**Kick-off memo: dexterous robotic right hand**

Research laboratories and small assembly cells want a robot arm to handle things made for people: bottles, switches, hand tools. Two-jaw grippers drop them or need a new jaw for each. We will offer a five-fingered right hand with 20 joints and ten separately commanded movements, delivered on a stand for show and bench set-up. We plan for 600 a year.

**Targets**
- Press with 15 N (1.5 kg) at the middle of each fingertip's pad, in the closing direction, for as long as a task lasts.
- Close freely from fully open within 1.5 s.
- Keep hold of an object when the cell's stop circuit cuts the supply, and restart without a homing run.
- 24 V, 72 W at most.
- 900 g complete with stand, since small arms must carry the hand.
- At most 260 mm from the arm's face to the longest fingertip. Palm at most 95 mm wide, thumb aside. Beyond its knuckle, a finger must enter an 18 mm gap.
- A pressure map from each fingertip, of at least 60 points over at least 1 cm².
- Clean, dry rooms; no washing down.

**What it must fit**
- Arm: a round face 59.9 mm across, raised 3 mm, with a 14 mm pilot 2 mm high, four M3 screws through it on a 24 mm circle, and a hole for a 2 mm dowel 20 mm from the centre.
- Cable: an XT30 (2+2) plug with 24 V and CAN.
- Bench: four M6 holes, 94 by 92 mm apart.

**Money**
Factory cost below EUR 3,000. No more than EUR 40,000 for all tooling.

**Who makes it**
We are a precision engineering firm with machining, gear cutting, sheet work, moulding and assembly. Our regular suppliers cover castings, forgings, printing, heat treatment, coating, electronics, drives and sensors.

---

**Ten movements for twenty joints**

1. *Sharing them out.* Four fingers curl, three of them spread, and the thumb rotates, swings and bends: 4 + 3 + 3 = 10. The middle finger is the fixed reference for spreading. The other ten joints follow through linkages. The cases to size for are 15 N on a pad, a free closing stroke, and a held object with the power off.

2. *Where the motors go.* A motor at every joint would add ten units of about 20 g, or 200 g against a 900 g limit. A finger drive is also 38 mm long, and the first finger segment only 35.5 mm. Cords from a forearm lose because nothing behind the arm's face is ours. So the motors sit in the palm and the thumb, one to a movement.

3. *Holding without power.* Planetary gears alone run backwards under load, so ten brakes would be needed. A single-start worm of module 0.7 and 4 mm reference radius has a lead angle of 5.0°. At a friction of 0.12 the friction angle is 6.8°, so the worm locks. The price is an efficiency of about 0.38.

**Fifteen newtons at the tip**

4. *Finger torque.* One drive bends three joints, so their levers add up. With the finger open, the worst place, the knuckle needs 15 N × (73 + 1.26 × 38 + 0.31 × 13) mm = 1.87 N m. The drive gives 1.9 mN m × 176 × 0.70 × 22 × 0.38 = 1.96 N m, and 30 % more at the current limit. Idling, the knuckle turns at 42,000 / 176 / 22 = 10.8 rpm, or 65°/s.

5. *Teeth.* The knuckle turns 77.9°, so a sector of a 22-tooth wheel is enough. Its teeth carry 1.87 N m / 7.7 mm = 243 N. They are aluminium bronze on case-hardened, polished steel. A thrust ball bearing at each end of the worm keeps thrust out of the gearhead.

6. *Outer joints.* A cord only pulls, so each joint would need a second cord or a spring. Crossed links push and pull. The two finger links share 619 N mm / 3.36 mm = 184 N, and 1.2 mm spring steel carries that within the finger's width.

7. *Four fingers side by side.* The pitch is 18.5 mm, but a knuckle measures 19.0 mm over its screw heads. The knuckles therefore stand on an arch with 5 mm steps, which lets the 4 mm heads pass.

8. *Spreading.* No finger spreads more than 17.2°, so a nut stroke below 8 mm does it. An M4 lead screw with a 9 g motor replaces a worm with a 20 g motor. Each spreading finger swings with its own knuckle drive on one shoulder screw.

**A thumb that turns in the palm**

9. *Thumb drives.* Bending needs 15 N × (93.3 + 1.41 × 47.2 + 1.36 × 13) mm = 2.66 N m; the drive gives 2.79. A closing push does not load the swing axis; 15 N sideways on the pad, 111 mm away, asks 1.67 N m of the 1.85 available. The rotation axis takes at most 15 N × 120 mm × sin 54° = 1.5 N m of a closing push, against 2.35. The bend motor rides in the thumb, since a rod from the palm would have to cross two moving axes. Built straight it would be 50.5 mm long, with 46.5 mm between the joints. Folded beside its gearhead it takes 30.5 mm. The swing motor is folded too, or it would come out through the back of the hand.

10. *Slewing bearing.* A 35 × 47 × 7 mm ball bearing adds 12 mm to its bore. A plain bronze ring adds 2 mm, and the thumb only turns slowly through 60°.

**Backbone, skin and wires**

11. *Frame.* Four loaded tips put 60 N × 189 mm = 11.3 N m on the foot. A 4 mm plate of 7075 carries two ribs that bring it to 12.5 mm depth beside the thumb's bore.

12. *Milling against casting.* There are 23 milled aluminium shapes. At EUR 8,000 a tool, die casting would cost EUR 184,000 against a limit of 40,000. So they are milled, with corners rounded for the cutters. Four identical fingers turn 600 hands into 2,400 of each segment. Tool money goes only to the rubber pads and the ABS stand, which is cored because a solid one would weigh over 115 g.

13. *Electronics.* Rated motor currents add up to 3.06 A, so the controller must hold their sum to 2.9 A; the model says only under 3 A. At 3 A the motors alone would take all 72 W, and the electronics need about 1 W more. Hall sensors count the turns. When the supply goes, a capacitor runs the controller for 40 ms while it saves the counts.

14. *Leads.* Every moving lead is held at both ends. The thumb's two sleeved leads pass through an acetal liner in the rotating carrier, with 88 and 84 mm free between their clamps.

**Making**
- Milled 7075: frame, finger and thumb structure. Milled 6061: covers and most wrist parts.
- Turned: collar, worms, screws, shafts, bronze bushes, acetal spacers.
- Laser cut: links and spread levers.
- Generated on an indexer: the throated bronze teeth.
- Compression moulded: pads. Injection moulded: stand.
- Bought: gear motors, thrust bearings, dowels, screws, touch arrays.

**Assembly**
1. Press the thumb ring and bushes into the frame, and bond in the stop pins.
2. Build the thumb into its carrier, then add the rotation wheel and its worm block.
3. Fit the index, little, ring and middle fingers as finished units, then the spread drives.
4. Add the wrist and boards, plug in the leads, and zero the axes.
5. Pass the lower palm cover over the bare thumb; close the other covers, bond the seam-crossing pads, and fit the collar, the stand's adapter and the stand.

For service, the collar comes off, those pads peel off and the covers unscrew. The fingers then come off in the reverse of their order above, because their knuckle screws overlap; a spreading one needs its pivot screw, its lever post's screw, its lead ties and its plugs undone.

**Check against the brief**
The model that follows has a cored stand and a windowed wrist plate, but nothing yet that saves the last 120 g; the buyer's answer on weight holds up its release.
- 20 joints, ten drives: met.
- 15 N: to be tested. Motor torque, rated as continuous, exceeds the need by only about 4 % on estimated efficiencies; measure these and the motors' heat before release. Estimated flank pressure is 460 MPa in a finger and 550 in the thumb, and 650 at the current limit, against 660 allowed. The loaded fingers may sink 1.6 to 2.8 mm as the frame bends.
- Closing: met unloaded, 77.9 / 63.3 = 1.23 s for the slowest movement, of 1.5 s allowed.
- Holding without power, restart without homing: to be tested, the first also under vibration.
- 24 V: met. 72 W: to be tested. With the motors held to 2.9 A, the hand takes 2.9 × 24 + 1 = 70.6 W.
- 900 g: missed. The estimate is about 1,020 g with the stand and wiring; the long motors, ribbed frame and bronze gears are the price of the tip force. Question to the buyer: is 1,020 g acceptable, or should we work out how much tip force must go to save 120 g in those parts?
- Reach: met, 151 + 35.5 + 25 + 21.6 = 233 mm of 260. Palm: met, 85 mm of 95. Finger: met, 15.6 mm over its pads, for an 18 mm gap.
- Touch: met, 72 points on 1.3 cm², against 60 on 1 cm².
- Dry rooms: met, with open joints.
- Arm: met, 14 mm pilot bore, four M3 on 24 mm, dowel at 20 mm, 60 mm collar over the 59.9 mm face. Plug: met, XT30 (2+2) inlet behind a 16.5 by 7.5 mm window. Bench: met, four 6.6 mm holes at 94 by 92 mm.
- Factory cost below EUR 3,000, tooling up to EUR 40,000: not costed. Identical fingers, milling and few tools serve it, but parts, moulds and the machine hours for 600 a year must be priced before release.

**Trade-offs and open points**
- There is no slip clutch; a knock of 50 N or more on a tip can damage a tooth. Still open: ask the buyer what knocks to expect, and work out a clutch or stronger teeth.
- There are no joint sensors. Tooth play alone gives 0.05 / 7.7 × 125 = 0.8 mm at a fingertip.
- The ring finger can spread only after the little finger has made way.
- The 0.02 mm press fits need careful gauging.
- The spread nut has only 0.5 mm between thread and fork.
- Sleeved touch leads run in bare bores, and the bulk capacitor is 27 mm of lead away from the motor drivers. Both need a life test.

design.py (build123d, millimetres) builds the pieces and their assembly, and ends with product, the parts list, where each made piece names the folder of its shop programs. Its other words: bodies: what moves as one, the first standing still; joins: how the copies of a body hold; joints: a tree, each at 0 in the pose drawn; stops: copies that meet at the end of a range; loops: pins that close a linkage; couples: gears, screws, belts and cables; order: each copy with the way it comes from, and how far; show: about six seconds of the product at work; yearly: how many are made in a year; spec: the ratings, loads, sizes and flows of such a product; drives: what moves each axis; tools: tool points with their payload; harnesses: wires and cables with their ends, holds and runs, cut to length; tolerances: datums, sizes and fits that matter, by piece. Part 1 of 3:

FILE: design.py
"""Dexterous right hand, 20 joints with 10 worm and screw drives, on its show stand."""

import math
from collections import defaultdict
from functools import cache, partial
from types import SimpleNamespace as Sizes

from build123d import *


# ---- Stand and wrist
PLATE, PLATE_HOLES, PLATE_HOLE = (110, 108, 6), (94, 92), 6.6
STEP, POST, WEB_T, WEB_PITCH = (48, 55, 11.5), (35, 42), 3.4, 14.5
STAND_WALL, STAND_DRAFT, STAND_RIB, STAND_RIBS = 2.6, 0.8, 1.6, (-32, -19.6, 19.6, 32)  # cored and ribbed from below
SCREW_RIB, SCREW_PILOT = (6.2, 7), 2.3  # width and depth of the rib that takes a stand screw, and its hole
WRIST_Z, COLLAR_D, COLLAR_BORE, COLLAR_H = 34, 64, 60, 36
COLLAR_RELIEF = (61.6, 2.5, 27)  # bore and ends of its thin middle
COLLAR_SCREW_Z, COLLAR_SCREWS, COLLAR_THREAD = 64.5, range(30, 360, 60), 5.2
DISC_D, ADAPTER_T, FLANGE_T, WRIST_PLATE_T = 59.9, 3, 5, 6.5
CHEEK_T, CHEEK_DROP, CHEEK_HALF, CHEEK_SCREW = 3, 13, 20, (9, -8)
MOUNT_CIRCLE, PILOT_D, MOUNT_DOWEL, DOWEL_BOSS_D = 24, 14, (0, 20), 6  # arm face: four M3, pilot, and a dowel in its boss
POST_D, POST_L, POSTS = 7, 19, [(x, y) for x in (-17.5, 17.5) for y in (-17.5, 17.5)]
FLANGE_SPOKE, FLANGE_WEB = 11, 1.4  # a spoke runs from each mounting thread to its post
FLANGE_Z = WRIST_Z + ADAPTER_T
WRIST_PLATE_Z = FLANGE_Z + FLANGE_T + POST_L
FOOT_Z, FOOT_SCREWS = WRIST_PLATE_Z + WRIST_PLATE_T, [(-16, -8), (0, -13.5), (16, -8)]
PLATE_WINDOWS = [(-11, 11, 17, 23), (-11, 11, -23.5, -18), (-26, -18.5, -2, 9), (18.5, 26, -2, 9)]  # lightening
PLUG_WINDOW = (16.5, 7.5)  # for the XT30 (2+2) plug

# ---- Boards
BOARD_T, POWER_BOARD_D, POWER_BOSS_H = 1.6, 56, 3
POWER_BOARD_Z, POWER_SCREWS = FLANGE_Z + FLANGE_T + POWER_BOSS_H, [(-23, 6), (23, 6), (0, -24)]
PLUG_Z = POWER_BOARD_Z + BOARD_T - WRIST_Z - 1
MAIN_BOARD_Y, MAIN_SCREWS = 12.5, [(-31, 121.5), (-6, 108.8), (-19.5, 79)]
BOARD_BACK = MAIN_BOARD_Y + BOARD_T
MAIN_BOARD = [(-21, 73), (19, 73), (20.5, 82), (20.5, 91.5), (1.4, 91.5), (1.4, 115.9), (19.7, 115.9), (19.7, 109), (26, 107), (26, 98.5), (35.2, 98.5), (35.2, 116), (33, 132),
              (-16, 132), (-16, 127), (-34, 127), (-34, 103), (-31.5, 97), (-31.5, 88)]
TIE_HOLES = [(17, 88.7), (30.6, 101.5)]  # a cable tie goes through each, and round the board's edge
SOCKETS = {"little touch": (-19.5, 123.2, 90), "index spread": (-16, 113, 90), "ring touch": (-11.5, 128.2, 90), "middle touch": (-3.5, 128.2, 90),
           "little spread": (6.5, 128.2, 90), "ring spread": (26.5, 128.2, 90), "index touch": (16.5, 128.2, 90), "thumb bend": (26.5, 112.9, 270),
           "little knuckle": (-24.5, 100.2, 90), "ring knuckle": (-12.5, 100.2, 90), "middle knuckle": (-4.1, 115, 90),
           "thumb rotation": (-21.5, 85.5, 90), "index knuckle": (-9.5, 85.5, 90), "thumb swing": (7, 79.4, 0),
           "thumb touch": (30.8, 112.6, 270)}  # x, z and the way that the mouth faces; the last lies on the other face, away from the motor's phases
BRIDGE_Z, BRIDGE_BAR, BRIDGE_H, BRIDGE_SEAT = 114, (2.4, 1.9), 5.4, 4.5  # the lead bridge spans the sockets between the upper two screws
TONGUES, TONGUE = {"index": -8.2, "ring": -14.4, "little": -24.5}, [(1, 0, 1.6), (1, 4.4, 1.6), (1.5, 5.2), (1.5, 5.8)]  # a tie goes round each
LINK_SOCKET, POWER_LINK = (-6.5, 78.8), (4, 4.5)

# ---- Palm: height, sides, front, back, fullness in front and behind, widest line
PALM = [(66, -29.5, 29.5, -29.5, 29.5, 2, 2, 0), (72, -29.8, 30.2, -28.5, 29, 2, 2, -1), (78, -33.5, 35.5, -26, 28, 2.3, 2.2, -4),
        (85, -37.3, 40.5, -23.5, 28, 2.7, 2.5, -7), (95, -40.3, 43.5, -22, 29.5, 3, 2.8, -8), (105, -41.7, 43.2, -21.5, 30, 3.2, 2.9, -8),
        (115, -42.3, 41.8, -21.5, 29.5, 3.2, 2.9, -8), (135, -42.2, 39, -21.5, 28, 3.4, 3, -8), (150, -41, 37.3, -21.5, 25, 3.6, 3.6, -8),
        (160, -39.5, 35.8, -21.5, 22.5, 3.8, 4.8, -8.8), (168, -38.7, 34.7, -21.5, 20.6, 4, 5.8, -9), (186, -37, 33, -21.5, 18.6, 4, 5.8, -9)]
THENAR, HOLLOW = (25, 109, 8.4, 26, 22), (3, 142, 1.8, 15, 18)  # x, z, height, half-width, half-height
THENAR_FULL = (101, 1.6, 15)  # the side is fuller where it wraps the thumb's ball: z, how much, half-height
HEEL, BACK_SWELL = (-8, 84, 3.6, 12, 9), (-18, 95, 3.5, 10, 8)
CREST = [(-40, 163.5), (-37, 168), (-34, 170.6), (-30, 171.6), (-26, 170.6), (-23.3, 168.9), (-21.5, 168.5), (-20, 169.6), (-18.3, 172.8), (-15.5, 175.6), (-11.5, 176.6), (-7.5, 175.6),
         (-4.6, 173.8), (-2.7, 173.4), (-1, 174.3), (0.8, 177.3), (3.3, 180.4), (7, 181.6), (11, 180.3), (13.7, 176.8), (15.6, 172.5), (17.3, 171), (19, 172), (21, 174.8), (25.5, 176.6),
         (29.5, 175.3), (32, 172.8), (35.5, 168.5)]  # x and z of the ridge over the four knuckle domes
DOME_FOOT, DOME_FULL, DOME_ROOM = [(-40, 156), (-30, 160), (-12, 167.5), (3, 170.6), (17, 166.5), (28, 162), (36, 159)], 2.3, (5, -16.6)  # the room is for the pivot screws
DOME_SLOPE = 0.5  # of the domes' underside
SHELL_WALL, COVER_WALL, SEAM_Y, SEAM_Z, SEAM_GAP = 1.3, 1.7, -13.3, 147.5, 0.2
SIDE_SCREW_Y, TAB_T = -6.5, 1.2
BOSS_RELIEF = 0.25  # the upper two screws' bosses stay under the frame's back, clear of the spreading brackets
SIDE_SCREWS = [(-37.8, 152, "upper"), (34.1, 153, "upper"), (-39.2, 139, "lower"), (-38.4, 103.5, "lower"), (38, 122, "lower"),
               (-24.6, 72.5, None), (24.6, 72.5, None)]  # inner face of the back shell, height, cover held
PALM_PAD = [(-33, 158.5, 9), (3, 174.5, 28), (29, 161.5, 8), (31.5, 125.8, 10), (-10.5, 119, 14), (-14.5, 90, 9), (-32.8, 90, 9), (-34, 120, 90)]
PALM_RIB_PITCH, PALM_RIB_X, PALM_RIB_SLOPES = 1.9, 3, (0.4, 0.48)
# The thumb's window, every 22.5 degrees round the ball from the side of the hand upward: its radius at WINDOW_Y, and the flare of its wall
THUMB_WINDOW = [(23.4, 45), (23.8, 42), (23.4, 30), (20, 8), (18.2, 0), (17.8, 10), (19.5, 24), (21.5, 24),
                (21.9, 16), (21.7, 12), (21, 10), (20.3, 12), (20, 18), (20.6, 26), (21.9, 36), (23, 43)]
WINDOW_Y, WINDOW_ROLL = -22, 1.8
WINDOW_RIM, RIM_LANDS = (-17.2, 38), [(0, 0, 21.8), (17, 13, 5.5)]  # the rim behind it: back and slope; x, z and radius from the ball
PAD_SEAT, PAD_PROUD, RIB_DEPTH, RIB_PITCH, LIMB_RIB_PITCH, RIB_GAP = 0.7, 0.5, 0.3, 1.4, 1.25, 0.5
PAD_BORDER = 1  # left smooth round the ribs of the thumb's base and tip

# ---- Frame
FRAME_Y, FRAME_FRONT = (-8.5, -4.5), -17
FRAME = [(-22, FOOT_Z), (22, FOOT_Z), (24.6, 70), (24.6, 76), (35.5, 83, 3), (40.3, 93, 9), (40.3, 104, 9), (35, 117, 6), (33.5, 126, 2), (27, 127, 2.6), (27, 143, 2.6), (31.5, 143, 1),
         (31.5, 158, 2), (-36, 156, 1), (-36, 101), (-32, 101, 2.6), (-24.6, 87, 8), (-24.6, 70)]
# Two ribs of the frame's whole depth carry the fingers' moment past the thumb's bore and the nuts' slots to the foot
EDGE_RIB, FRONT_BEVELS = (-36, -33.5), (-33.3, 28.7)  # the front is bevelled outside these, under the palm covers
EDGE_RIB_END = [(-13.3, 144.4, 3), (-13.3, 151, 3), (FRAME_Y[0], 155.5)]  # the index spread motor's lead crosses it here
SPINE = [(8, FOOT_Z), (8, FOOT_Z + 9), (-8.5, FOOT_Z + 9, 6), (-8.5, 113, 8), (-2, 121.5, 4), (-2, 126), (-7.5, 126), (-7.5, 122, 4), (-13, 115, 8), (-13, 81, 2.6),
         (EDGE_RIB[1], 117.5, 8), (EDGE_RIB[1], 123, 2), (-31, 126, 2), (-31, 131, 2), (EDGE_RIB[1], 135), (EDGE_RIB[0], 135), (EDGE_RIB[0], 115, 20), (-16.5, 80.5, 4), (-16.5, FOOT_Z)]
SPINE_WINDOW, FOOT_POCKET = [(-14.5, 87, 2.6), (-14.5, 117, 3), (-31.5, 117, 3)], (-11.5, -3.5, FOOT_Z + 2, FOOT_Z + 7.5, 2.6)

# ---- Fits
PIN_D, PIN_TIGHT, PIN_FREE = 2, 2, 2.03  # a hardened ISO 8734 m6 dowel, the holes that hold it with retaining compound, and those that turn on it
LEAD_IN = 0.35
SHAFT_D, SHAFT_TIGHT, SHAFT_FREE = 3, 2.98, 3.03  # also for ISO 2338 m6 pins
BUSH_D, KNUCKLE_BUSH_D, BUSH_FLANGE, PIVOT_BUSH, PRESS, END_PLAY = 3, 4.5, (6, 0.5), (4, 1.9), 0.02, 0.08
SINK_D, LEVER_SINK = 6.9, 4.7  # countersinks for ISO 10642 M3 and M2
PAN_HEAD, CLEAR, PITCH = {1.6: (3.2, 1.3), 2: (4, 1.6), 2.9: (5.6, 2.2)}, {1.6: 1.8, 2: 2.2, 3: 3.4}, {1.6: 0.35, 2: 0.4, 3: 0.5, 4: 0.7}
CAP_HEAD = {1.6: 3, 2: 3.8, 3: 5.5}

# ---- Worm drives
MODULE, WORM_R, BACKLASH, SECTOR_TEETH, WHEEL_TEETH = 0.7, 4, 0.05, 22, 58  # axial module and reference radius of a single-start ZA worm
SHIFTS, THREAD_WIDTH = {SECTOR_TEETH: 0.5, WHEEL_TEETH: 0}, 0.98  # a profile shift and a thin steel thread leave the bronze teeth thick
LEAD, LEAD_ANGLE, FLANK = math.pi * MODULE, math.degrees(math.atan(MODULE / WORM_R / 2)), math.tan(math.radians(20))
WORM_OFFSET, WHEEL_OFFSET = (WORM_R + MODULE * (teeth / 2 + shift) for teeth, shift in SHIFTS.items())
WORM_D, WORM_ROOT, WORM_ENDS, LONG_WORM, WORM_ROOM, TOWER_R = 9.2, 3.15, (-4.7, 3.7), 3.5, 9.5, 5.9  # the long worm has so much more at each end
THRUSTS, THRUST_WASHER = {"F3-8M": (3, 8, 3.5), "F4-9M": (4, 9, 4)}, 1  # a thrust ball bearing at each end of a worm
TOP_THRUST, LOW_THRUST = THRUSTS.values()
JOURNALS, WORM_FLATS = (2.99, 3.99), (2.5, 2.2)  # the flats enter the gearhead's last planet carrier
PLUG, PLUG_BORE, PLUG_SPIGOT, PLUG_FLATS, FINE_PITCH, THREAD_RUN = (10, 2.8), 4.02, (8, 1.2), 7, 0.5, 0.8  # the plug takes up the end play, and pilots the motor
SECTOR_W, SECTOR_HUB, RIM_W, RIM_RISE, SECTOR_ROOM = 4.5, 7.42, 6, 1, 9.8  # the rim's edges stand RIM_RISE above the middle of its teeth
DRIVE_PIN, THUMB_DRIVE_PIN = (6.5, 62), (4.6, 75)
GEARHEAD_D, MOTOR_D, SENSOR_CAP, MOTOR_FLANGE_T, MOTOR_SCREWS = 12, 10, (8, 2.5), 1.2, [(-4.4, -6.3), (4.4, -6.3)]
FOLD, SPUR_CASE, FOLDED_SCREWS = 11.3, (8.2, 4), [(-6.4, -4.5), (6.4, -4.5)]  # a folded unit's motor lies beside its gearhead, and a spur stage joins their tails
MOTOR_RPM, MOTOR_KT, OVERLOAD = 42000, 5.4, 1.3  # brushless, idling on 24 V; mN m an ampere; where the drivers limit the current
MOTORS = {"Knuckle motor": Sizes(head=16, can=22, folded=False, torque=1.9, stages=3, ratio=176, efficiency=0.7, grams=20),  # lengths, and continuous mN m at the rotor
          "Swing motor": Sizes(head=24.5, can=22, folded=True, torque=1.9, stages=3, ratio=176, efficiency=0.66, grams=26),
          "Bend motor": Sizes(head=26.5, can=24, folded=True, torque=2.1, stages=4, ratio=256, efficiency=0.62, grams=28),
          "Rotation motor": Sizes(head=16, can=22, folded=False, torque=1.9, stages=3, ratio=80, efficiency=0.7, grams=20),
          "Spread motor": Sizes(head=12, can=20, folded=False, torque=1, stages=2, ratio=16, efficiency=0.8, grams=9)}
WORM_EFFICIENCY, SCREW_EFFICIENCY = 0.38, 0.2  # greased, at a friction of 0.12, with their bearings

# ---- Fingers. Each segment has its pivot at the origin, z along it and y toward its back
FINGER_PITCH, MIDDLE_X, KNUCKLE_Y, ARCH_TOP, ARCH_STEP = 18.5, 7, -2.5, 188, 5
KNUCKLES = {name: (MIDDLE_X + k * FINGER_PITCH, ARCH_TOP - abs(k) * ARCH_STEP) for name, k in (("index", 1), ("middle", 0), ("ring", -1), ("little", -2))}
FINGER = Sizes(half=7.3, ear=(3.75, 5.45), leans=(-7, -17, -17), joint=(0, 35.5), end=(-1.8, 25), travel=77.9, speed=63.33,
               anchor=(-5.6, -3.2), crank=(3.2, -4), tip_anchor=(-3.1, -1), tip_crank=(8, -3), tail=2.5, nose=2.7, roof=3, lane=(1.5, 4.8), lead=5,
               base=(-5, 11, 5, 6.3), middle=(-4.6, 10.5, 5, 6.3),  # front, back and their corner radii
               tip=[(-6, 7.3, -2.8, 12.3), (4, 7.3, -2.8, 12.3), (9, 7.2, -1.8, 12.3), (13, 6.8, 0, 12.2), (17, 5.9, 2.8, 12), (19.5, 4.6, 5.2, 11.6), (21, 2.9, 7.2, 11), (21.6, 1.2, 8.6, 10.2)],
               seat=[(-5, 3.6), (3, 4.6, 1.3), (10, 22.5)])
BASE_PAD = [(-7, 14.6), (3.5, 15.3, 1.5), (3.5, 27.4, 1.5), (-0.5, 28.6, 2), (-7, 24.6)]
BASE_NOTCH_Z, TIP_SHOULDER = 23.3, [(3.3, 3.3), (9, 3.3), (9, 7.8)]  # the tip's pad runs down in a tongue between two shoulders
MIDDLE_PAD = [(-7, 7.4), (4, 2.4, 1.5), (4, 17.4, 1.5), (-7, 18.1)]
JOINT_DOME, JOINT_SLOT, JOINT_LUG = ((5.8, 3.75), (4.4, 5.6), (1.9, 7.4)), 1.7, ((-3.4, 2.8), 1.6)  # radius and x on the middle joint's cheeks; half its slot; the lugs beside it
LINK_T, LINK_W, LINK_EYE, LINK_X = 1.2, 3, 2, 2.4
SPACER, THUMB_SPACER, CRANK_SPACER = (3.8, 2.1, 1), (3.8, 2.1, 3), (3.2, 2.1, 4.7)
LINK_BENDS, TIP_LINK_BENDS = [(5, -0.3), (10, -1.4), (31, -1.2)], [(2.4, 0.7), (4, 0)]  # round the pivots
BRACKET_Y, SPREAD_DROP, LEVER_Y, LEVER_T, LEVER_SCREWS = (-10.5, 18.2), 16, 1, 2, [(-3, -25), (3, -25)]
SPREAD_PIVOT, PIVOT_HEAD, PIVOT_THREAD, PIVOT_BOSS = (4, 10), (6, 3), (3, 4), 5.5  # shoulder screw, and the boss that keys the lever
TOWER_T, SPREAD_BUSH, SPREAD_FLANGE, FORK_PLAY = 4.9, (5, 4.03, 2.4), (8, 0.5), 0.1  # pressing closes a bush by 0.012, and the coats take 0.035 of the play
SPREADS = {"index": Sizes(way=1, travel=10.7, posed=0, speed=84.62, lever=18, crook=0), "ring": Sizes(way=-1, travel=11.7, posed=1.5, speed=44.17, lever=38, crook=-8),
           "little": Sizes(way=-1, travel=17.2, posed=0, speed=64.93, lever=23, crook=0)}
SPREAD_Y, SPREAD_WALLS, WALL_HALF, NUT, LEVER_POST = -12.8, (2.5, 5.5), 3.6, (7, 6.4), (4, 2.1, 7.1)  # far and near wall
SPREAD_MOTOR_D, SPREAD_NOSE, SPREAD_LUG = 8, 3, (-5.6, -1.8)  # the nose pilots in the bush's seat, and one screw holds the lug to the frame
SCREW_D, SCREW_JOURNAL, SCREW_TANG, SCREW_PLAY = 4, 1.98, (1.2, 2.2), 0.03
SCREW_BUSH, SCREW_FLANGE, END_PLUG, END_PLUG_SLOT, END_PLUG_SUNK = (4.5, PIN_FREE, 2), (5.5, 0.5), (5, 2.5), (1, 0.5), 0.25  # the plug is M5 x 0.5

# ---- Thumb
BALL_AT, BALL_R, BALL_WALL, BAND_HALF, BAND_SEAT, BAND_SPAN = (20, -17, 99.5), 20, 1, 12.2, 15, (-52, 91)
WINDOW_R = BALL_R + 0.4
ROTATION, SWING, ROTATION_RANGE, SWING_RANGE = 55, 22, (-5, 55), (-15, 54)
THUMB_PIVOT, SWING_STOP, BEND_STOP = (-6.2, 25.6), (-5.3, -3.7), (-0.6, 6.4)  # the base pivot in the neck; stop pins in carrier and chassis
THUMB = Sizes(half=8.3, ear=(4.3, 6), leans=(28, 25, 16), joint=(3, 46.5), end=(-2.5, 35), travel=27.9, speed=42.78,
              anchor=(-6, -3.3), crank=(4, -3), tip_anchor=(-6.2, 0.5), tip_crank=(6, -2), tail=3.6, nose=2.3, roof=3.7, lane=(-2.3, 3.8), lead=7.5,
              middle=(-8.3, 8.3, 6, 7),
              tip=[(-7, 8.3, -4.6, 11), (5, 8.3, -4.4, 11.3), (10, 8, -3.6, 11.4), (14.5, 7.4, -1.8, 11.4), (18, 6.4, 0.6, 11.3), (20.6, 4.9, 3.2, 11.1), (22.2, 3, 5.9, 10.5), (22.8, 1.2, 7.6, 9.5)],
              seat=[(-6, 4.2), (0.6, 6.9), (8.6, 25)])
THUMB_PAD_EDGE = [(-6, 4.2), (-2, 4.9, 7), (2.9, 8.8, 5), (4.9, 17.3, 22), (10.4, 25)]  # the touch array lies on a flat land that stands out of this seat
THUMB_NOSE = (3.5, (-3, 26), 4.5, 1)  # the middle segment's: radius, foot and its radius, blend
THUMB_BODY = [(-11, 8.6, -9, 17.6), (-4, 10.1, -10.8, 19.5), (8, 10.5, -11.5, 19.9), (24, 10.5, -11.3, 19.9), (35, 10.4, -10.3, 19.7), (42, 10.1, -8.4, 18.8), (48, 9.4, -6.8, 16.6),
              (55, 8, -6, 12.9)]  # z, half-width, front, back
THUMB_BODY_FULL, THUMB_WALL, THUMB_BLEND, TIP_FULL = (3, 2.15), 1.3, 0.7, (2.6, 2.6)  # fullness in front and behind
BLIND_PIVOT = 6.8  # the tip's pivot pin goes in from the far cheek, and ends here inside the near one
THUMB_HEEL, THUMB_WRAP = [(-14, 6.5), (-2.6, -3.4, 8), (8.5, -9.4, 5), (21, -3.4)], 22  # the rear edge, and the degrees by which the front wraps the disc
THUMB_CHIN = (46.5, 53.5)  # solid between these heights, where it closes on the middle segment
THUMB_BODY_PAD = [(-14, 8), (0, 5.5, 4.5), (4, 15.5, 28), (4.3, 31, 12), (-5, 37.2, 3), (-14, 36.4)]
THUMB_MIDDLE_PAD = [(-10, 14.7), (-1.5, 15.3, 1.5), (-1.5, 27.1, 1.5), (-10, 27.7)]
THUMB_DISC, THUMB_DISC_X, CHASSIS_HALF, THUMB_LINK_X, SHELL_SCREW = 7.5, (7.75, 10.3), 6.2, 6.4, (11.5, 1)
SHELL_SCREWS = [((0, 0), CHASSIS_HALF, 1.5, 4), (SHELL_SCREW, 6.9, 1, 3)]  # place, face of the chassis, wall under the head, length
BASE_SLEEVE, BASE_SHAFT_D, BASE_SHAFT_TIGHT, NECK_EYE = (5, 4.03, 8.4), 3.99, 3.97, 3.9  # the base pivot's one long bush
LEAD_RIB, LEAD_SLANT, LEAD_SQUEEZE = (-1.5, 5.7, 8, 11), 15, 0.2  # a rib in one shell clamps both sleeves to the chassis
LEAD_LANES = {"thumb bend": (0.9, 2.8), "thumb touch": (3.6, 2.1)}  # place and size of each sleeve
CHASSIS_FRONT, TROUGH = -6, (5.2, -4.45, 13.2, 42.6)  # the bend motor's trough: half-width, floor and ends
THUMB_RING, RING_FLANGE = (39, 37, 4.5), (41.5, 0.8)  # plain slewing bearing: seat, bore and length
RING_PLAY = 0.1  # hard anodising takes 0.025 of it each way, and pressing the ring up to 0.017 more across
RING_Y = FRAME_Y[1] - THUMB_RING[2] - 0.2
CARRIER_Z = BALL_AT[1] - FRAME_Y[1] - RING_PLAY, BALL_AT[1] - RING_Y + RING_FLANGE[1], -5.2  # rear face, shoulder, front face
CARRIER_FLANGE_D, CARRIER_EARS, CARRIER_DISH, HOOD_BORE = 41, (7.05, 12.7), 3.9, 31
NECK_HALF, BAND_SCREWS, CAP_SCREW = 4.2, [(-8.5, -3.5), (8.5, -3.5)], (4.4, -1)
WHEEL_SCREWS, WHEEL_DOWELS, CABLE_WAY = [(5, -11.5), (5, 11.5), (-12, -8)], [(-3, -14.5), (-3, 14.5)], ((-11.5, 2.5), 9)
LINER_BORE, LINER_GRIP, SWING_BACK = 7.4, 0.06, 8.4  # the swing sector's back is cut to this radius, and passes the liner
WHEEL_Y, WHEEL_FLOOR, WHEEL_GAPS, WHEEL_LUG = 1.7, 2.5, range(1, 16), (23.2, -52, 2.5)  # the lug's radius, angle and half-width
BLOCK_TILT, BLOCK_SCREWS, BLOCK_DOWELS = 15, [(8.6, -2.5), (8.6, 6)], [(8.6, -7), (8.6, 10.4)]
BLOCK_FOOT_T = 2.5  # the ring finger's lever passes over this foot
TOUCH = (9.6, 14.4, 0.8)  # 6 x 12 array
BUNG, BUNG_PROUD = (2.6, 1.5, 2), 0.2  # a length of silicone tube that grips the array's leads where they leave the tip


# ---- Sketch and feature helpers
def turned(point, angle, about=(0, 0)):
    c, s = math.cos(math.radians(angle)), math.sin(math.radians(angle))
    return about[0] + point[0] * c - point[1] * s, about[1] + point[0] * s + point[1] * c


def polar(radius, angle, about=(0, 0)):
    return turned((radius, 0), angle, about)


def outline(*corners):
    """A face through corners (u, v), or (u, v, radius) where they are rounded."""
    points, stops, edges = [Vector(*c[:2]) for c in corners], [], []
    for k, corner in enumerate(corners):
        here = points[k]
        if len(corner) == 2:
            stops.append((here,))
            continue
        back, on = (points[k - 1] - here).normalized(), (points[(k + 1) % len(points)] - here).normalized()
        half, radius = math.radians(back.get_angle(on)) / 2, corner[2]
        reach = radius / math.tan(half)
        stops.append((here + back * reach, here + (back + on).normalized() * (radius / math.sin(half) - radius), here + on * reach))
    for stop, following in zip(stops, stops[1:] + stops[:1]):
        edges += [Edge.make_three_point_arc(*stop)] if len(stop) == 3 else []
        if (following[0] - stop[-1]).length > 1e-6:
            edges.append(Edge.make_line(stop[-1], following[0]))
    return Face(Wire(edges))


def rect(u0, u1, v0, v1, radius=0):
    return outline(*[(u, v, radius)[:3 if radius else 2] for u, v in ((u0, v0), (u1, v0), (u1, v1), (u0, v1))])


def disc(at, radius):
    return Face(Wire.make_circle(radius, Plane((*at, 0))))


def lobe(a, ra, b, rb):
    """Two circles and their common tangents."""
    way = math.degrees(math.atan2(b[1] - a[1], b[0] - a[0]))
    side = math.degrees(math.acos((ra - rb) / math.dist(a, b)))
    p, q, r, s = polar(ra, way + side, a), polar(ra, way - side, a), polar(rb, way - side, b), polar(rb, way + side, b)
    return Face(Wire([Edge.make_three_point_arc(p, polar(ra, way + 180, a), q), Edge.make_line(q, r), Edge.make_three_point_arc(r, polar(rb, way, b), s), Edge.make_line(s, p)]))


def arc_slot(start, sweep, half):
    """A round-ended slot that runs from start about the origin."""
    radius, first = math.hypot(*start), math.degrees(math.atan2(start[1], start[0]))
    a, b = sorted((first, first + sweep))
    sides = [Edge.make_three_point_arc(*[polar(r, angle) for angle in (a, (a + b) / 2, b)]) for r in (radius - half, radius + half)]
    ends = [Edge.make_three_point_arc(*[polar(half, angle + way * k, polar(radius, angle)) for k in (0, 90, 180)]) for angle, way in ((a, -1), (b, 1))]
    return Face(Wire(sides + ends))


def along(axis, face, a=-99, b=99):
    """A sketch extruded from a to b. Its (u, v) are (y, z) along x, (x, z) along y and (x, y) along z."""
    a, b = sorted((a, b))
    plane = {"x": Plane.YZ.offset(a), "y": Plane.XZ.offset(-b), "z": Plane.XY.offset(a)}[axis]
    return Solid.extrude(plane * face, plane.z_dir * (b - a))


def pair(axis, face, a, b):
    return along(axis, face, a, b), along(axis, face, -a, -b)


def rod(axis, at, d, a=-99, b=99):
    return along(axis, disc(at, d / 2), a, b)


def spun(*corners):
    """A profile of (radius, z) revolved about z."""
    return Solid.revolve(Plane.XZ * outline(*corners), 360, Axis.Z)


def ball(radius, at=(0, 0, 0)):
    return Solid.make_sphere(radius, Plane(at, x_dir=(0, 0, -1), z_dir=(0, 1, 0)))


def join(*solids):
    add(list(solids))


def cut(*solids):
    add(list(solids), mode=Mode.SUBTRACT)


def keep(solid):
    add(solid, mode=Mode.INTERSECT)


def between(rows, at):
    """The row at this value of the first column, on curves that never overshoot the rows."""
    k = max(0, min(len(rows) - 2, sum(r[0] <= at for r in rows) - 1))
    rate = lambda j, i: (rows[j + 1][i] - rows[j][i]) / (rows[j + 1][0] - rows[j][0])
    blend = lambda p, q: 2 * p * q / (p + q) if p * q > 0 else 0
    h = rows[k + 1][0] - rows[k][0]
    t = (at - rows[k][0]) / h
    return [(1 + 2 * t) * (1 - t) ** 2 * rows[k][i] + t * (1 - t) ** 2 * h * blend(rate(max(k - 1, 0), i), rate(k, i))
            + t * t * (3 - 2 * t) * rows[k + 1][i] + t * t * (t - 1) * h * blend(rate(k, i), rate(min(k + 1, len(rows) - 2), i)) for i in range(1, len(rows[0]))]


def oval(angle, full):
    """A point of a unit section: 2 is a circle, 6 nearly a square."""
    c, s = polar(1, angle)
    r = (abs(c) ** full + abs(s) ** full) ** (-1 / full)
    return c * r, s * r


def egg(angle, full):
    """The same with one fullness in front and another behind."""
    return oval(angle, full[math.sin(math.radians(angle)) > 0])


def hoop(points):
    return Wire([Edge.make_spline([Vector(p) for p in points], periodic=True, parameters=list(range(len(points) + 1)))])


# ---- Skins
def palm_point(z, angle):
    x0, x1, front, back, full_front, full_back, mid = between(PALM, z)
    in_front = math.sin(math.radians(angle)) < 0
    if math.cos(math.radians(angle)) > 0:
        full_front += THENAR_FULL[1] * math.exp(-((z - THENAR_FULL[0]) / THENAR_FULL[2]) ** 2)
    u, v = oval(angle, full_front if in_front else full_back)
    x = (x0 + x1) / 2 + u * (x1 - x0) / 2
    swell = lambda cx, cz, height, wide, high: height * math.exp(-(((x - cx) / wide) ** 2 + ((z - cz) / high) ** 2) ** 1.5)
    if not in_front:
        return Vector(x, mid + v * (back + swell(*BACK_SWELL) - mid), z)
    return Vector(x, mid - v * (front - swell(*THENAR) - swell(*HEEL) + swell(*HOLLOW) - mid), z)


def under_palm(z, angle, depth):
    normal = (palm_point(z, angle + 3) - palm_point(z, angle - 3)).cross(palm_point(z + 2, angle) - palm_point(z - 2, angle)).normalized()
    return palm_point(z, angle) - Vector(normal.X, normal.Y) * (depth / (1 - normal.Z ** 2))


PALM_LEVELS = range(PALM[0][0], PALM[-1][0] + 1, 5)


@cache
def palm_front(depth):
    """The palm side of the hand, this far under its skin."""
    curves = [Edge.make_spline([under_palm(z, 180 + 4.5 * k, depth) for k in range(41)], parameters=list(range(41))) for z in PALM_LEVELS]
    return Solid.make_loft([Wire([c, Edge.make_line(c @ 1, c @ 0)]) for c in curves])


def knuckle_front():
    """The top of the palm side, which rolls back from the pad's edge to the crest."""
    def point(angle, climb, roll):
        x, behind = palm_point(CREST[1][1], angle).X, PALM[-1][-1]
        (foot,), (crest,), (back, up) = between(DOME_FOOT, x), between(CREST, x), oval(roll, DOME_FULL)
        skin = palm_point(SEAM_Z - 2 + climb * (foot - SEAM_Z + 2) + up * (crest - foot), angle)
        return Vector(skin.X, behind + back * (skin.Y - behind), skin.Z)

    rows = [(k / 5, 0) for k in range(5)] + [(1, roll) for roll in range(0, 91, 15)]
    curves = [Edge.make_spline([point(180 + 1.5 * k, *row) for k in range(121)], parameters=list(range(121))) for row in rows]
    return Solid.make_loft([Wire([c, Edge.make_line(c @ 1, c @ 0)]) for c in curves])


@cache
def palm_back(depth):
    """The back of the hand; the room under it is nowhere wider than at the seam."""
    curves = []
    for z in PALM_LEVELS:
        points = [under_palm(z, -42 + 6 * k, depth) for k in range(45)]
        if depth:
            right, left = (between([(p.Y, p.X) for p in side], SEAM_Y)[0] for side in (points[:9], points[:-10:-1]))
            lean = lambda p: 0.01 * (p.Y - SEAM_Y)
            points = [Vector(right - lean(p) if k < 8 else left + lean(p) if k > 36 else max(left + lean(p), min(right - lean(p), p.X)), p.Y, z) for k, p in enumerate(points)]
        curves.append(Edge.make_spline(points, parameters=list(range(45))))
    return Solid.make_loft([Wire([c, Edge.make_line(c @ 1, c @ 0)]) for c in curves])


def limb(rows, full, depth=0, count=14):
    """A smooth body along z through rows (z, half-width, front, back), this far under its skin."""
    run = [0]
    for a, b in zip(rows, rows[1:]):
        run.append(run[-1] + math.dist(a[:2], b[:2]))
    table = [(s, *row) for s, row in zip(run, rows)]
    sections = []
    for k in range(count):
        z, half, front, back = between(table, run[-1] * k / (count - 1))
        sections.append(hoop([(u * (half - depth), (front + back) / 2 + v * ((back - front) / 2 - depth), z) for u, v in (egg(75 + 15 * i, full) for i in range(24))]))
    return Solid.make_loft(sections)


def tube(half, section, depth=0):
    front, back, r_front, r_back = section
    x = half - depth
    return along("z", outline((-x, front + depth, r_front - depth), (x, front + depth, r_front - depth), (x, back - depth, r_back - depth), (-x, back - depth, r_back - depth)), -12, 45)


def groove(points, normals):
    """A V groove along points of a skin."""
    sections = []
    for k, (p, n) in enumerate(zip(points, normals)):
        side = (points[min(k + 1, len(points) - 1)] - points[max(k - 1, 0)]).cross(n).normalized() * RIB_GAP * 1.05
        sections.append(Wire.make_polygon([p - n * RIB_DEPTH, p + n * RIB_DEPTH / 2 + side, p + n * RIB_DEPTH / 2 - side]))
    return Solid.make_loft(sections)


def limb_grooves(rows, full, depth, z0, z1, border=None):
    """Grooves round the front of a limb. With a border, the pad's side outline, they end short of it."""
    def at(z, angle):
        (half, front, back), (u, v) = between(rows, z), egg(angle, full)
        return Vector(u * (half - depth), (front + back) / 2 + v * ((back - front) / 2 - depth), z)

    grooves, field = [], border and Face(outline(*border).outer_wire().offset_2d(-PAD_BORDER))
    for z in (z0 + k * LIMB_RIB_PITCH for k in range(int((z1 - z0) / LIMB_RIB_PITCH) + 1)):
        span = next(a for a in range(120, 0, -2) if not border or field.is_inside((at(z, 270 + a).Y, z)))
        angles = [270 + span * k / 8 for k in range(-8, 9)]
        grooves.append(groove([at(z, a) for a in angles], [(at(z, a + 1) - at(z, a - 1)).cross(at(z + 0.2, a) - at(z - 0.2, a)).normalized() for a in angles]))
    return grooves


def cross_grooves(z0, z1):
    return [along("x", rect(-20, 20, z0 + k * RIB_PITCH, z0 + k * RIB_PITCH + RIB_GAP), -15, 15) for k in range(int((z1 - z0) / RIB_PITCH) + 1)]


# ---- Stand and wrist
def drafted(face, low, high, draft=STAND_DRAFT):
    return Solid.extrude_taper(Pos(Z=low) * face, (0, 0, high - low), draft)


STAND_SCREWS = [(k * CHEEK_SCREW[0], WRIST_Z + CHEEK_SCREW[1]) for k in (-1, 1)]
STAND_HOLES = [(i * PLATE_HOLES[0] / 2, j * PLATE_HOLES[1] / 2) for i in (-1, 1) for j in (-1, 1)]


def stand_blocks(depth):
    """Plate, post and steps, this far under their skin. The post has its size at the foot of the adapter's cheeks."""
    grow = (WRIST_Z - CHEEK_DROP) * math.tan(math.radians(STAND_DRAFT))
    (a, b), (c, d), (e, f) = ([size / 2 - depth + more for size in sizes[:2]] for sizes, more in ((PLATE, 0), (POST, grow), (STEP, 0)))
    step = drafted(rect(WEB_PITCH + depth / 6, e, -f, f, 0.5), 0, STEP[2] - depth)
    return drafted(rect(-a, a, -b, b, 4 - depth), 0, PLATE[2] - depth), drafted(rect(-c, c, -d, d, 1 + depth / 2), 0, WRIST_Z - depth), step, Rot(Z=180) * step


@cache
def stand_core():
    under, (wide, deep) = PLATE[2] - STAND_WALL, SCREW_RIB
    plate, post, *steps = stand_blocks(STAND_WALL)
    plate, post = (block.fillet(STAND_WALL / 2, block.edges().group_by(Axis.Z)[-1]) for block in (plate, post))
    with BuildPart() as core:
        join(plate)
        cut(*[Rot(Z=a) * drafted(rect(-60, 60, at - STAND_RIB / 2, at + STAND_RIB / 2), under, 0) for at in STAND_RIBS for a in (0, 90)])
        cut(*[drafted(disc(at, PLATE_HOLE / 2 + STAND_WALL), under, 0) for at in STAND_HOLES])
        join(post, *steps, *[drafted(disc(at, PLATE_HOLE / 2 + 0.1), 0, PLATE[2]) for at in STAND_HOLES])
        cut(*[Rot(Z=a) * drafted(rect(POST[0] / 2 - deep, POST[0] / 2, y - wide / 2, y + wide / 2), WRIST_Z, WRIST_Z - CHEEK_DROP) for y, _ in STAND_SCREWS for a in (0, 180)])
    return core.part


@cache
def stand_outside():
    plate, *upright = stand_blocks(0)
    rib = along("x", outline((-STEP[1] / 2 - 1, PLATE[2]), (STEP[1] / 2 + 1, PLATE[2]), (POST[1] / 2 + 3, WRIST_Z), (-POST[1] / 2 - 3, WRIST_Z)))
    with BuildPart() as stand:
        join(plate)
        chamfer(stand.edges().group_by(Axis.Z)[-1], 0.7)
        join(*upright, *[rib & drafted(rect(k * WEB_PITCH - WEB_T / 2, k * WEB_PITCH + WEB_T / 2, -40, 40), PLATE[2], WRIST_Z) for k in (-1, 0, 1)])
        deck = stand.faces().filter_by(Plane.XY).filter_by_position(Axis.Z, PLATE[2] - 0.1, PLATE[2] + 0.1).sort_by(SortBy.AREA)[-1]
        fillet(deck.inner_wires()[0].edges(), STAND_WALL / 2)
    return stand.part


@cache
def make_stand():
    with BuildPart() as stand:
        join(stand_outside())
        cut(stand_core())
        for at in STAND_SCREWS:
            cut(*pair("x", disc(at, SCREW_PILOT / 2), POST[0] / 2 - SCREW_RIB[1] - 1, POST[0] / 2))
    return stand.part


MOUNT_SCREWS = [polar(MOUNT_CIRCLE / 2, a) for a in range(45, 360, 90)]


def countersunk(at, z, way, sink=SINK_D, clear=CLEAR[3]):
    """Hole for an ISO 10642 screw whose head lies 0.1 under the face at z."""
    return Pos(*at, z) * spun((0, 0), (sink / 2, 0), (clear / 2, way * (sink - clear) / 2), (clear / 2, way * 9), (0, way * 9))


@cache
def make_wrist_adapter():
    inner, outer = POST[0] / 2, POST[0] / 2 + CHEEK_T
    with BuildPart() as adapter:
        join(rod("z", (0, 0), DISC_D, 0, ADAPTER_T), rod("z", (0, 0), PILOT_D - 0.04, 0, ADAPTER_T + 2))
        chamfer(adapter.edges().sort_by(Axis.Z)[-1], 0.4)
        join(*pair("x", rect(-CHEEK_HALF, CHEEK_HALF, -CHEEK_DROP, 0), inner, outer))
        for side in (-1, 1):
            join(*pair("y", outline((side * outer, 0), (side * (outer + 5), 0), (side * outer, -CHEEK_DROP)), CHEEK_HALF - 6.5, CHEEK_HALF - 4.5))
            cut(rod("x", (side * CHEEK_SCREW[0], CHEEK_SCREW[1]), CLEAR[3]))
        cut(*[countersunk(at, 0, 1) for at in MOUNT_SCREWS], rod("z", MOUNT_DOWEL, CLEAR[2]))
    return adapter.part


@cache
def make_wrist_flange():
    with BuildPart() as flange:
        join(rod("z", (0, 0), DISC_D, 0, FLANGE_T))
        cut(*[Rot(Z=a) * along("z", rect(FLANGE_SPOKE / 2, 40, FLANGE_SPOKE / 2, 40, 6), FLANGE_WEB, FLANGE_T) for a in range(45, 360, 90)])
        join(*[rod("z", at, 5, 0, FLANGE_T + POWER_BOSS_H) for at in POWER_SCREWS], rod("z", MOUNT_DOWEL, DOWEL_BOSS_D, 0, FLANGE_T))
        cut(rod("z", (0, 0), PILOT_D), rod("z", MOUNT_DOWEL, PIN_TIGHT), *[rod("z", at, 3) for at in MOUNT_SCREWS])
        cut(*[rod("z", at, 2) for at in POWER_SCREWS], *[countersunk(at, 0, 1) for at in POSTS])
    return flange.part


@cache
def make_wrist_post():
    with BuildPart() as post:
        join(rod("z", (0, 0), POST_D, 0, POST_L))
        cut(rod("z", (0, 0), 3))
    return post.part


@cache
def make_wrist_plate():
    with BuildPart() as plate:
        join(rod("z", (0, 0), DISC_D, 0, WRIST_PLATE_T))
        cut(along("z", rect(-15, 15, -1, 14, 3)))  # cable window
        cut(*[along("z", rect(*window, 2.6)) for window in PLATE_WINDOWS])
        cut(*[countersunk(at, WRIST_PLATE_T, -1) for at in POSTS], *[rod("z", at, CLEAR[3]) for at in FOOT_SCREWS])
        cut(*[Rot(Z=a) * rod("x", (0, COLLAR_SCREW_Z - WRIST_PLATE_Z), 1.6, DISC_D / 2 - COLLAR_THREAD, 40) for a in COLLAR_SCREWS])
    return plate.part


COLLAR_SEAT = COLLAR_BORE / 2 + 0.8


@cache
def make_collar():
    inner, outer = COLLAR_BORE / 2, COLLAR_D / 2
    with BuildPart() as collar:
        join(spun((inner, 0), (outer, 0), (outer, COLLAR_H, 1.5), (inner, COLLAR_H)))
        cut(rod("z", (0, 0), *COLLAR_RELIEF))
        at = (0, COLLAR_SCREW_Z - WRIST_Z)
        for a in COLLAR_SCREWS:
            cut(Rot(Z=a) * rod("x", at, CLEAR[1.6], 20, 40), Rot(Z=a) * rod("x", at, 3.7, COLLAR_SEAT, 40))
        cut(along("y", rect(-PLUG_WINDOW[0] / 2, PLUG_WINDOW[0] / 2, PLUG_Z, PLUG_Z + PLUG_WINDOW[1], 1.6), 20, 40))
    return collar.part


# ---- Palm
def side_pad(x, z, rise=20, drop=3, lean=0):
    """A flat for a side screw, which runs out into the wall."""
    way = math.copysign(1, x)
    wedge = along("y", outline((x, z - drop), (x, z + 3), (x + way * 12, z + rise), (x + way * 12, z - 20)), -40, 40)
    return wedge.rotate(Axis((x, SEAM_Y - 0.5, 0), (0, 0, 1)), -way * lean)


def collar_room():
    top = WRIST_Z + COLLAR_H + SEAM_GAP
    return spun((COLLAR_BORE / 2 - 0.15, FOOT_Z), (40, FOOT_Z), (40, top), (COLLAR_BORE / 2 - 0.15, top))


@cache
def make_back_shell():
    rim = outline((-50, FOOT_Z + 0.2), (50, FOOT_Z + 0.2), (50, 169.9), (27, 169.9, 20), (MIDDLE_X, 176.4, 30), (-31, 163.9, 20), (-50, 163.9))
    with BuildPart() as shell:
        join(palm_back(0))
        keep(along("y", rim, SEAM_Y, 50))
        cut(collar_room())
        cut(palm_back(SHELL_WALL).cut(*[side_pad(x, z) if cover else side_pad(x, z, rise=9, drop=7) for x, z, cover in SIDE_SCREWS]))
        for x, z, _ in SIDE_SCREWS:
            way = math.copysign(1, x)
            cut(rod("x", (SIDE_SCREW_Y, z), CLEAR[2], x - way, way * 60), rod("x", (SIDE_SCREW_Y, z), 4.5, x + way * 1.2, way * 60))
    return shell.part


def palm_cover(which, body, heights, room):
    """A part of the palm side with the pad's recess, and tabs that go under the side screws."""
    screws = [(x, z) for x, z, cover in SIDE_SCREWS if cover == which]
    with BuildPart() as cover:
        join(body)
        keep(along("y", rect(-50, 50, *heights), -50, SEAM_Y - SEAM_GAP))
        cut(along("y", outline(*PALM_PAD), -50, SEAM_Y).cut(palm_front(PAD_SEAT)))
        cut(room.cut(*[side_pad(x - math.copysign(TAB_T, x), z, rise=20 if which == "lower" else 99, lean=30) for x, z in screws]))
        for x, z in screws:
            tab = outline((SEAM_Y - 0.6, z - 3), (SIDE_SCREW_Y + 2.6, z - 3), (SIDE_SCREW_Y + 2.6, z + 3), (SEAM_Y - 0.6, z + 3))
            join(along("x", tab, x - math.copysign(TAB_T, x), x))
            cut(rod("x", (SIDE_SCREW_Y, z), CLEAR[2], x - 3, x + 3))
    return cover.part


@cache
def make_upper_palm_cover():
    under_domes = outline((45, SEAM_Z - 9), (-45, SEAM_Z - 9), DOME_FOOT[0], *[(x, z, 8) for x, z in DOME_FOOT[1:-1]], DOME_FOOT[-1])
    slant = Vector(0, 1, DOME_SLOPE) * 6
    room = palm_front(COVER_WALL) & Solid.extrude(Pos(Vector(0, DOME_ROOM[1]) - slant) * (Plane.XZ * under_domes), slant * 2)
    with BuildPart() as cover:
        join(palm_cover("upper", knuckle_front(), (SEAM_Z + SEAM_GAP, ARCH_TOP), room))
        cut(*[along("y", lobe((x, z - SPREAD_DROP), DOME_ROOM[0], (x, z - SPREAD_DROP - 4), DOME_ROOM[0]), DOME_ROOM[1], SEAM_Y) for x, z in KNUCKLES.values()])
    return cover.part


def thumb_window():
    def section(y):
        points = [polar(radius + (WINDOW_Y - y) * math.tan(math.radians(flare)), 360 * k / len(THUMB_WINDOW), BALL_XZ) for k, (radius, flare) in enumerate(THUMB_WINDOW)]
        return hoop([(x, y, z) for x, z in points[12:] + points[:12]])

    return Solid.make_loft([section(SEAM_Y - 1), section(WINDOW_Y - 11)], ruled=True)

@cache
def make_lower_palm_cover():
    with BuildPart() as front:
        join(palm_front(0))
        cut(thumb_window())
        fillet(min(front.faces(), key=lambda face: -len(face.inner_wires())).inner_wires()[0].edges(), WINDOW_ROLL)
    (back, slope), at_ball = WINDOW_RIM, Plane(BALL_AT, x_dir=(-1, 0, 0), z_dir=(0, -1, 0))
    room = palm_front(COVER_WALL)
    for x, z, radius in RIM_LANDS:
        foot = radius, BALL_AT[1] - back
        head = polar(BALL_R, 90 - slope, foot)
        room -= Pos(x, 0, z) * (at_ball * spun((0, foot[1]), foot, head, (0, head[1])))
    with BuildPart() as cover:
        join(palm_cover("lower", front.part, (FOOT_Z + 0.2, SEAM_Z - SEAM_GAP), room))
        cut(at_ball * spun((0, -9), (WINDOW_R, -9), (WINDOW_R, WINDOW_R, WINDOW_R - 0.01), (0, WINDOW_R)))
    return cover.part


@cache
def palm_pad_form():
    """The pad's outside, the seat under it, its grooves and its outline."""
    left, right = PALM_RIB_SLOPES
    chevron = lambda z: Edge.make_spline([Vector(PALM_RIB_X + u, z - (left if u < 0 else right) * (math.hypot(u, 7) - 7)) for u in range(-42, 43, 6)])
    field = Face(outline(*PALM_PAD).outer_wire().offset_2d(-1.6))
    grooves = []
    for k in range(37):
        for line in (run.edges() if (run := chevron(168.5 - k * PALM_RIB_PITCH) & field) else []):
            count = int(line.length / 5) + 2
            spots = [(p.Y, front_angle(p.X, p.Y)) for p in (line @ (i / count) for i in range(count + 1))]
            grooves += [groove([under_palm(z, a, -PAD_PROUD) for z, a in spots], [Vector(0, -1, 0)] * len(spots))] if line.length > 4 else []
    return (palm_front(-PAD_PROUD) & along("y", outline(*PALM_PAD), -50, SEAM_Y)), palm_front(PAD_SEAT), grooves, PALM_PAD


def front_angle(x, z):
    low, high = 180, 360
    for _ in range(14):
        middle = (low + high) / 2
        low, high = (middle, high) if palm_point(z, middle).X < x else (low, middle)
    return low


def pad(form):
    crest, seat, grooves, _ = form
    with BuildPart() as rubber:
        join(crest)
        cut(seat)
        cut(*grooves)
    return rubber.part


@cache
def make_palm_pad():
    return pad(palm_pad_form())


def spread_row(name):
    (x, z), s = KNUCKLES[name], SPREADS[name]
    shut, posed, wide = (turned((s.crook, -s.lever), -s.way * angle, (x, z - SPREAD_DROP)) for angle in (0, s.posed, s.travel))
    return Sizes(x=shut[0], z=round((shut[1] + wide[1]) / 2, 1), way=-s.way, start=abs(posed[0] - shut[0]), stroke=abs(wide[0] - shut[0]))


SCREW_SPAN = round(NUT[0] + max(spread_row(name).stroke for name in SPREADS) + 0.1, 1)  # from the far wall to the bush
MOTOR_FACE = SCREW_SPAN + SCREW_FLANGE[1] + SPREAD_WALLS[1]
BALL_XZ = BALL_AT[0], BALL_AT[2]
AT_BLOCK = Pos(BALL_AT[0], WHEEL_Y, BALL_AT[2]) * Rot(Y=-BLOCK_TILT) * Location(Plane((0, 0, WHEEL_OFFSET), x_dir=(0, 1, 0), z_dir=(1, 0, 0)))
LUG_HALF = math.degrees(math.asin((WHEEL_LUG[2] + PIN_D / 2 + 0.03) / WHEEL_LUG[0]))
ROTATION_STOPS = [polar(WHEEL_LUG[0], 180 - angle - WHEEL_LUG[1] + side * LUG_HALF, BALL_XZ) for angle, side in zip(ROTATION_RANGE, (1, -1))]
TOWER_Y = FRAME_Y[1] - SPREAD_FLANGE[1] - TOWER_T, FRAME_Y[1] - SPREAD_FLANGE[1]


def under_block(y, z):
    return turned((z, WHEEL_OFFSET + y), BLOCK_TILT, BALL_XZ)


def screw_axis(name):
    """On the inner face of the far wall, with z toward the motor and y away from the frame's plate."""
    row = spread_row(name)
    return Location(Plane((row.x - row.way * NUT[0] / 2, SPREAD_Y, row.z), x_dir=(0, 0, row.way), z_dir=(row.way, 0, 0)))


FRAME_DOWELS = [*ROTATION_STOPS, *(under_block(*at) for at in BLOCK_DOWELS)]


@cache
def make_palm_frame():
    front, back = FRAME_Y
    with BuildPart() as frame:
        join(along("y", outline(*FRAME), front, back))
        join(along("z", rect(-20, 20, -11.5, back), FOOT_Z, FOOT_Z + 9), along("y", outline(*SPINE), FRAME_FRONT, front))
        join(along("x", outline((front, 120), (FRAME_FRONT, 120), (FRAME_FRONT, spread_row("little").z + WALL_HALF), *EDGE_RIB_END), *EDGE_RIB))
        cut(along("y", outline(*SPINE_WINDOW)), along("y", rect(*FOOT_POCKET), FRAME_FRONT, front))
        cut(rod("x", (SPREAD_Y, spread_row("ring").z), END_PLUG[0] + 0.3, EDGE_RIB[0], -30))  # the ring finger's lead screw goes in here
        for name, (x, z) in KNUCKLES.items():  # a tower for each finger, relieved behind so that only its bushes touch the fork
            pivot = x, z - SPREAD_DROP
            join(along("y", lobe(pivot, 4.5, (x, 151), 5), front, back), along("y", disc(pivot, 4.5), TOWER_Y[0], front))
            if name == "middle":
                join(along("y", rect(x - 5.6, x + 5.6, 150, z + LEVER_SCREWS[0][1] + 3, 2), front, back))
                cut(*[rod("y", (x + u, z + v), CLEAR[2]) for u, v in LEVER_SCREWS])
            cut(rod("y", pivot, 10.4 if name == "middle" else 24.8, TOWER_Y[1], back), rod("y", pivot, SPREAD_BUSH[0]))
        for x, z, cover in SIDE_SCREWS:
            way = math.copysign(1, x)
            face = x - way * (TAB_T if cover else 0)
            join(along("x", rect(front, back - BOSS_RELIEF * (cover == "upper"), z - 2.5, z + 2.5), face - way * 8, face))
            cut(rod("x", (SIDE_SCREW_Y, z), 2, face - way * 6, face))
        cut(*[rod("z", at, 3, FOOT_Z, FOOT_Z + 9) for at in FOOT_SCREWS])
        for row in map(spread_row, SPREADS):  # a wall at each end of a lead screw, and the nut's guide slot
            at = lambda *distances: [row.x + row.way * (d - NUT[0] / 2) for d in distances]
            far, near, sides = at(0, -SPREAD_WALLS[0]), at(MOTOR_FACE - SPREAD_WALLS[1], MOTOR_FACE), (row.z - WALL_HALF, row.z + WALL_HALF)
            join(*[along("x", rect(FRAME_FRONT, front, *sides), *wall) for wall in (far, near)])
            cut(rod("x", (SPREAD_Y, row.z), END_PLUG[0], *far), rod("x", (SPREAD_Y, row.z), SCREW_BUSH[0], *near))
            cut(along("y", rect(*sorted((far[0], near[0])), row.z - NUT[1] / 2, row.z + NUT[1] / 2, 1.4), front, back))
            cut(rod("y", (*at(MOTOR_FACE - SPREAD_LUG[1]), row.z + row.way * SPREAD_LUG[0]), 1.6, front, back))
        for x, way in zip(FRONT_BEVELS, (-4, 4)):
            cut(along("z", outline((x - way, FRAME_FRONT - 1.7), (x + way, FRAME_FRONT - 1.7), (x + way, FRAME_FRONT + 1.7)), FOOT_Z, ARCH_TOP))
        join(rod("y", BALL_XZ, THUMB_RING[0] + 4, RING_Y, back), along("y", rect(9, 19.9, FOOT_Z + 8, 83), RING_Y, back))
        cut(rod("y", BALL_XZ, THUMB_RING[0]), *[rod("y", at, PIN_TIGHT, front, back) for at in FRAME_DOWELS])
        cut(*[rod("y", under_block(*at), 2, front, 0) for at in BLOCK_SCREWS], *[rod("y", at, CLEAR[2]) for at in MAIN_SCREWS])
    return frame.part


BOARD_SPACER = 4, MAIN_BOARD_Y - FRAME_Y[1]


@cache
def make_board_spacer():
    with BuildPart() as spacer:
        join(rod("z", (0, 0), BOARD_SPACER[0], 0, BOARD_SPACER[1]))
        cut(rod("z", (0, 0), 2))
    return spacer.part


@cache
def make_main_board():
    """Its parts face the frame and its sockets the back shell."""
    with BuildPart() as board:
        join(along("z", outline(*[(*c, 1.5) for c in MAIN_BOARD]), 0, BOARD_T))
        cut(*[rod("z", at, CLEAR[2]) for at in MAIN_SCREWS + TIE_HOLES])
    return board.part


@cache
def make_lead_bridge():
    """The leads of the three knuckle motors that swing are tied to it, so that their plugs lie still."""
    (left, top), (right, low), half = *MAIN_SCREWS[:2], BRIDGE_BAR[0] / 2
    root = BRIDGE_Z + half
    tongues = [(x + side * u, root + v, *radius) for x in TONGUES.values() for side in (1, -1) for u, v, *radius in TONGUE[::side]]
    bar = outline((left - half, top), (left - half, BRIDGE_Z - half, 4), (right - half, BRIDGE_Z - half, 1.6), (right - half, low),
                  (right + half, low), (right + half, root, 0.6), *tongues, (left + half, root, 1.6), (left + half, top))
    with BuildPart() as bridge:
        join(along("z", bar, -BRIDGE_H, BRIDGE_BAR[1] - BRIDGE_H))
        for x, z in MAIN_SCREWS[:2]:
            join(along("z", lobe((x, z), BOARD_SPACER[0] / 2, (x, z + math.copysign(2.1, BRIDGE_Z - z)), half + 0.1), -BRIDGE_H, 0))
            cut(rod("z", (x, z), CLEAR[2]), along("z", rect(x - 3, x + 3, z - 2.2, z + 2.2), -BRIDGE_H, -BRIDGE_SEAT))
    return bridge.part


@cache
def make_power_board():
    with BuildPart() as board:
        join(rod("z", (0, 0), POWER_BOARD_D, 0, BOARD_T))
        cut(*[rod("z", at, POST_D + 3) for at in POSTS], *[rod("z", at, CLEAR[2]) for at in POWER_SCREWS])
    return board.part


# ---- Worm drives
def worm_stack(more=0):
    """Heights along a worm: the ends of its thread, the backs of its thrust bearings, the housing's top and the motor's seat."""
    low, high = WORM_ENDS[0] - more, WORM_ENDS[1] + more
    floor, roof = low - LOW_THRUST[2], high + TOP_THRUST[2]
    return Sizes(low=low, high=high, floor=floor, roof=roof, top=roof + PIVOT_BUSH[1], seat=floor - PLUG[1])


def worm_bore(more=0, screws=MOTOR_SCREWS):
    """The top bush's seat, room for worm and thrust bearings, the plug's M10 x 0.5 thread and the motor's two M1.6."""
    s, bush, top, room, thread = worm_stack(more), PIVOT_BUSH[0] / 2, TOP_THRUST[1] / 2 + 0.1, WORM_ROOM / 2, PLUG[0] / 2
    bore = spun((0, s.top + 1), (bush, s.top + 1), (bush, s.roof), (top, s.roof), (top, s.high + 0.1), (room, s.high + 0.1),
                (room, s.floor + THREAD_RUN), (thread, s.floor + THREAD_RUN), (thread, s.seat), (0, s.seat))
    return [bore, *[rod("z", at, 1.6, s.seat, s.seat + 4) for at in screws]]


def worm_tower(foot):
    s, neck = worm_stack(), TOP_THRUST[1] / 2 + 1.1
    return spun((0, foot), (TOWER_R, foot), (TOWER_R, s.high + 1.2), (neck, s.high + 1.2), (neck, s.top, 1.9), (0, s.top))


def sector_dish(half, corner):
    return Plane((0, 0, 0), x_dir=(0, -1, 0), z_dir=(1, 0, 0)) * spun((0, -half), (SECTOR_ROOM, -half, corner), (SECTOR_ROOM, half, corner), (0, half))


def sector_room(half, low):
    """Between two ears; rounded on the worm's side, where only a ball mill reaches."""
    return sector_dish(half, 2.1), along("x", rect(-12, 0, low, SECTOR_ROOM), -half, half)


def thread_width(radius):
    return THREAD_WIDTH - 2 * FLANK * (radius - WORM_R)


WORM_GROOVE = LEAD - thread_width(WORM_ROOT)


def worm_profile(more):
    s, top, low, root = worm_stack(more), JOURNALS[0] / 2, JOURNALS[1] / 2, WORM_ROOT - 0.05
    head, tail = s.top - 0.1, s.seat - PLUG_SPIGOT[1] - 0.2 - WORM_FLATS[1]
    return [(top - 0.2, head), (top, head - LEAD_IN), (top, s.high), (root, s.high), (WORM_D / 2, s.high - 0.6),
            (WORM_D / 2, s.low + 0.6), (root, s.low), (low, s.low), (low, tail + LEAD_IN), (low - 0.2, tail)]


def worm(more):
    profile, flank = worm_profile(more), WORM_GROOVE / 2 + 1.6 * FLANK
    section = Plane.XZ * outline((WORM_ROOT, -WORM_GROOVE / 2), (WORM_ROOT + 1.6, -flank), (WORM_ROOT + 1.6, flank), (WORM_ROOT, WORM_GROOVE / 2))
    groove = Solid.sweep(section, Wire([Edge.make_helix(LEAD, LEAD, WORM_R)]), is_frenet=True)
    turns, head, tail = math.ceil(-worm_stack(more).low / LEAD), profile[0][1], profile[-1][1]
    with BuildPart() as screw:
        join(spun((0, head), *profile, (0, tail)).rotate(Axis.Z, 40))
        for k in range(-turns, turns):
            cut(Pos(Z=k * LEAD) * groove)
        cut(*pair("y", rect(-3, 3, tail, tail + WORM_FLATS[1]), WORM_FLATS[0] / 2, 3))
    return screw.part


@cache
def make_worm():
    return worm(0)


@cache
def make_long_worm():
    return worm(LONG_WORM)


@cache
def make_worm_plug():
    """Screwed in with thread lock until the worm has no end play."""
    (d, high), (spigot, low) = PLUG, PLUG_SPIGOT
    with BuildPart() as plug:
        join(rod("z", (0, 0), d, 0.2, high), rod("z", (0, 0), spigot, -low, 0.2))
        chamfer(plug.edges().filter_by(GeomType.CIRCLE).sort_by(Axis.Z)[0], LEAD_IN)
        cut(rod("z", (0, 0), PLUG_BORE), *pair("y", rect(-5, 5, -low, 0), PLUG_FLATS / 2, 5))
    return plug.part


def centre_distance(teeth):
    return WORM_OFFSET if teeth == SECTOR_TEETH else WHEEL_OFFSET


def rim_radius(teeth):
    return centre_distance(teeth) - WORM_R + RIM_RISE
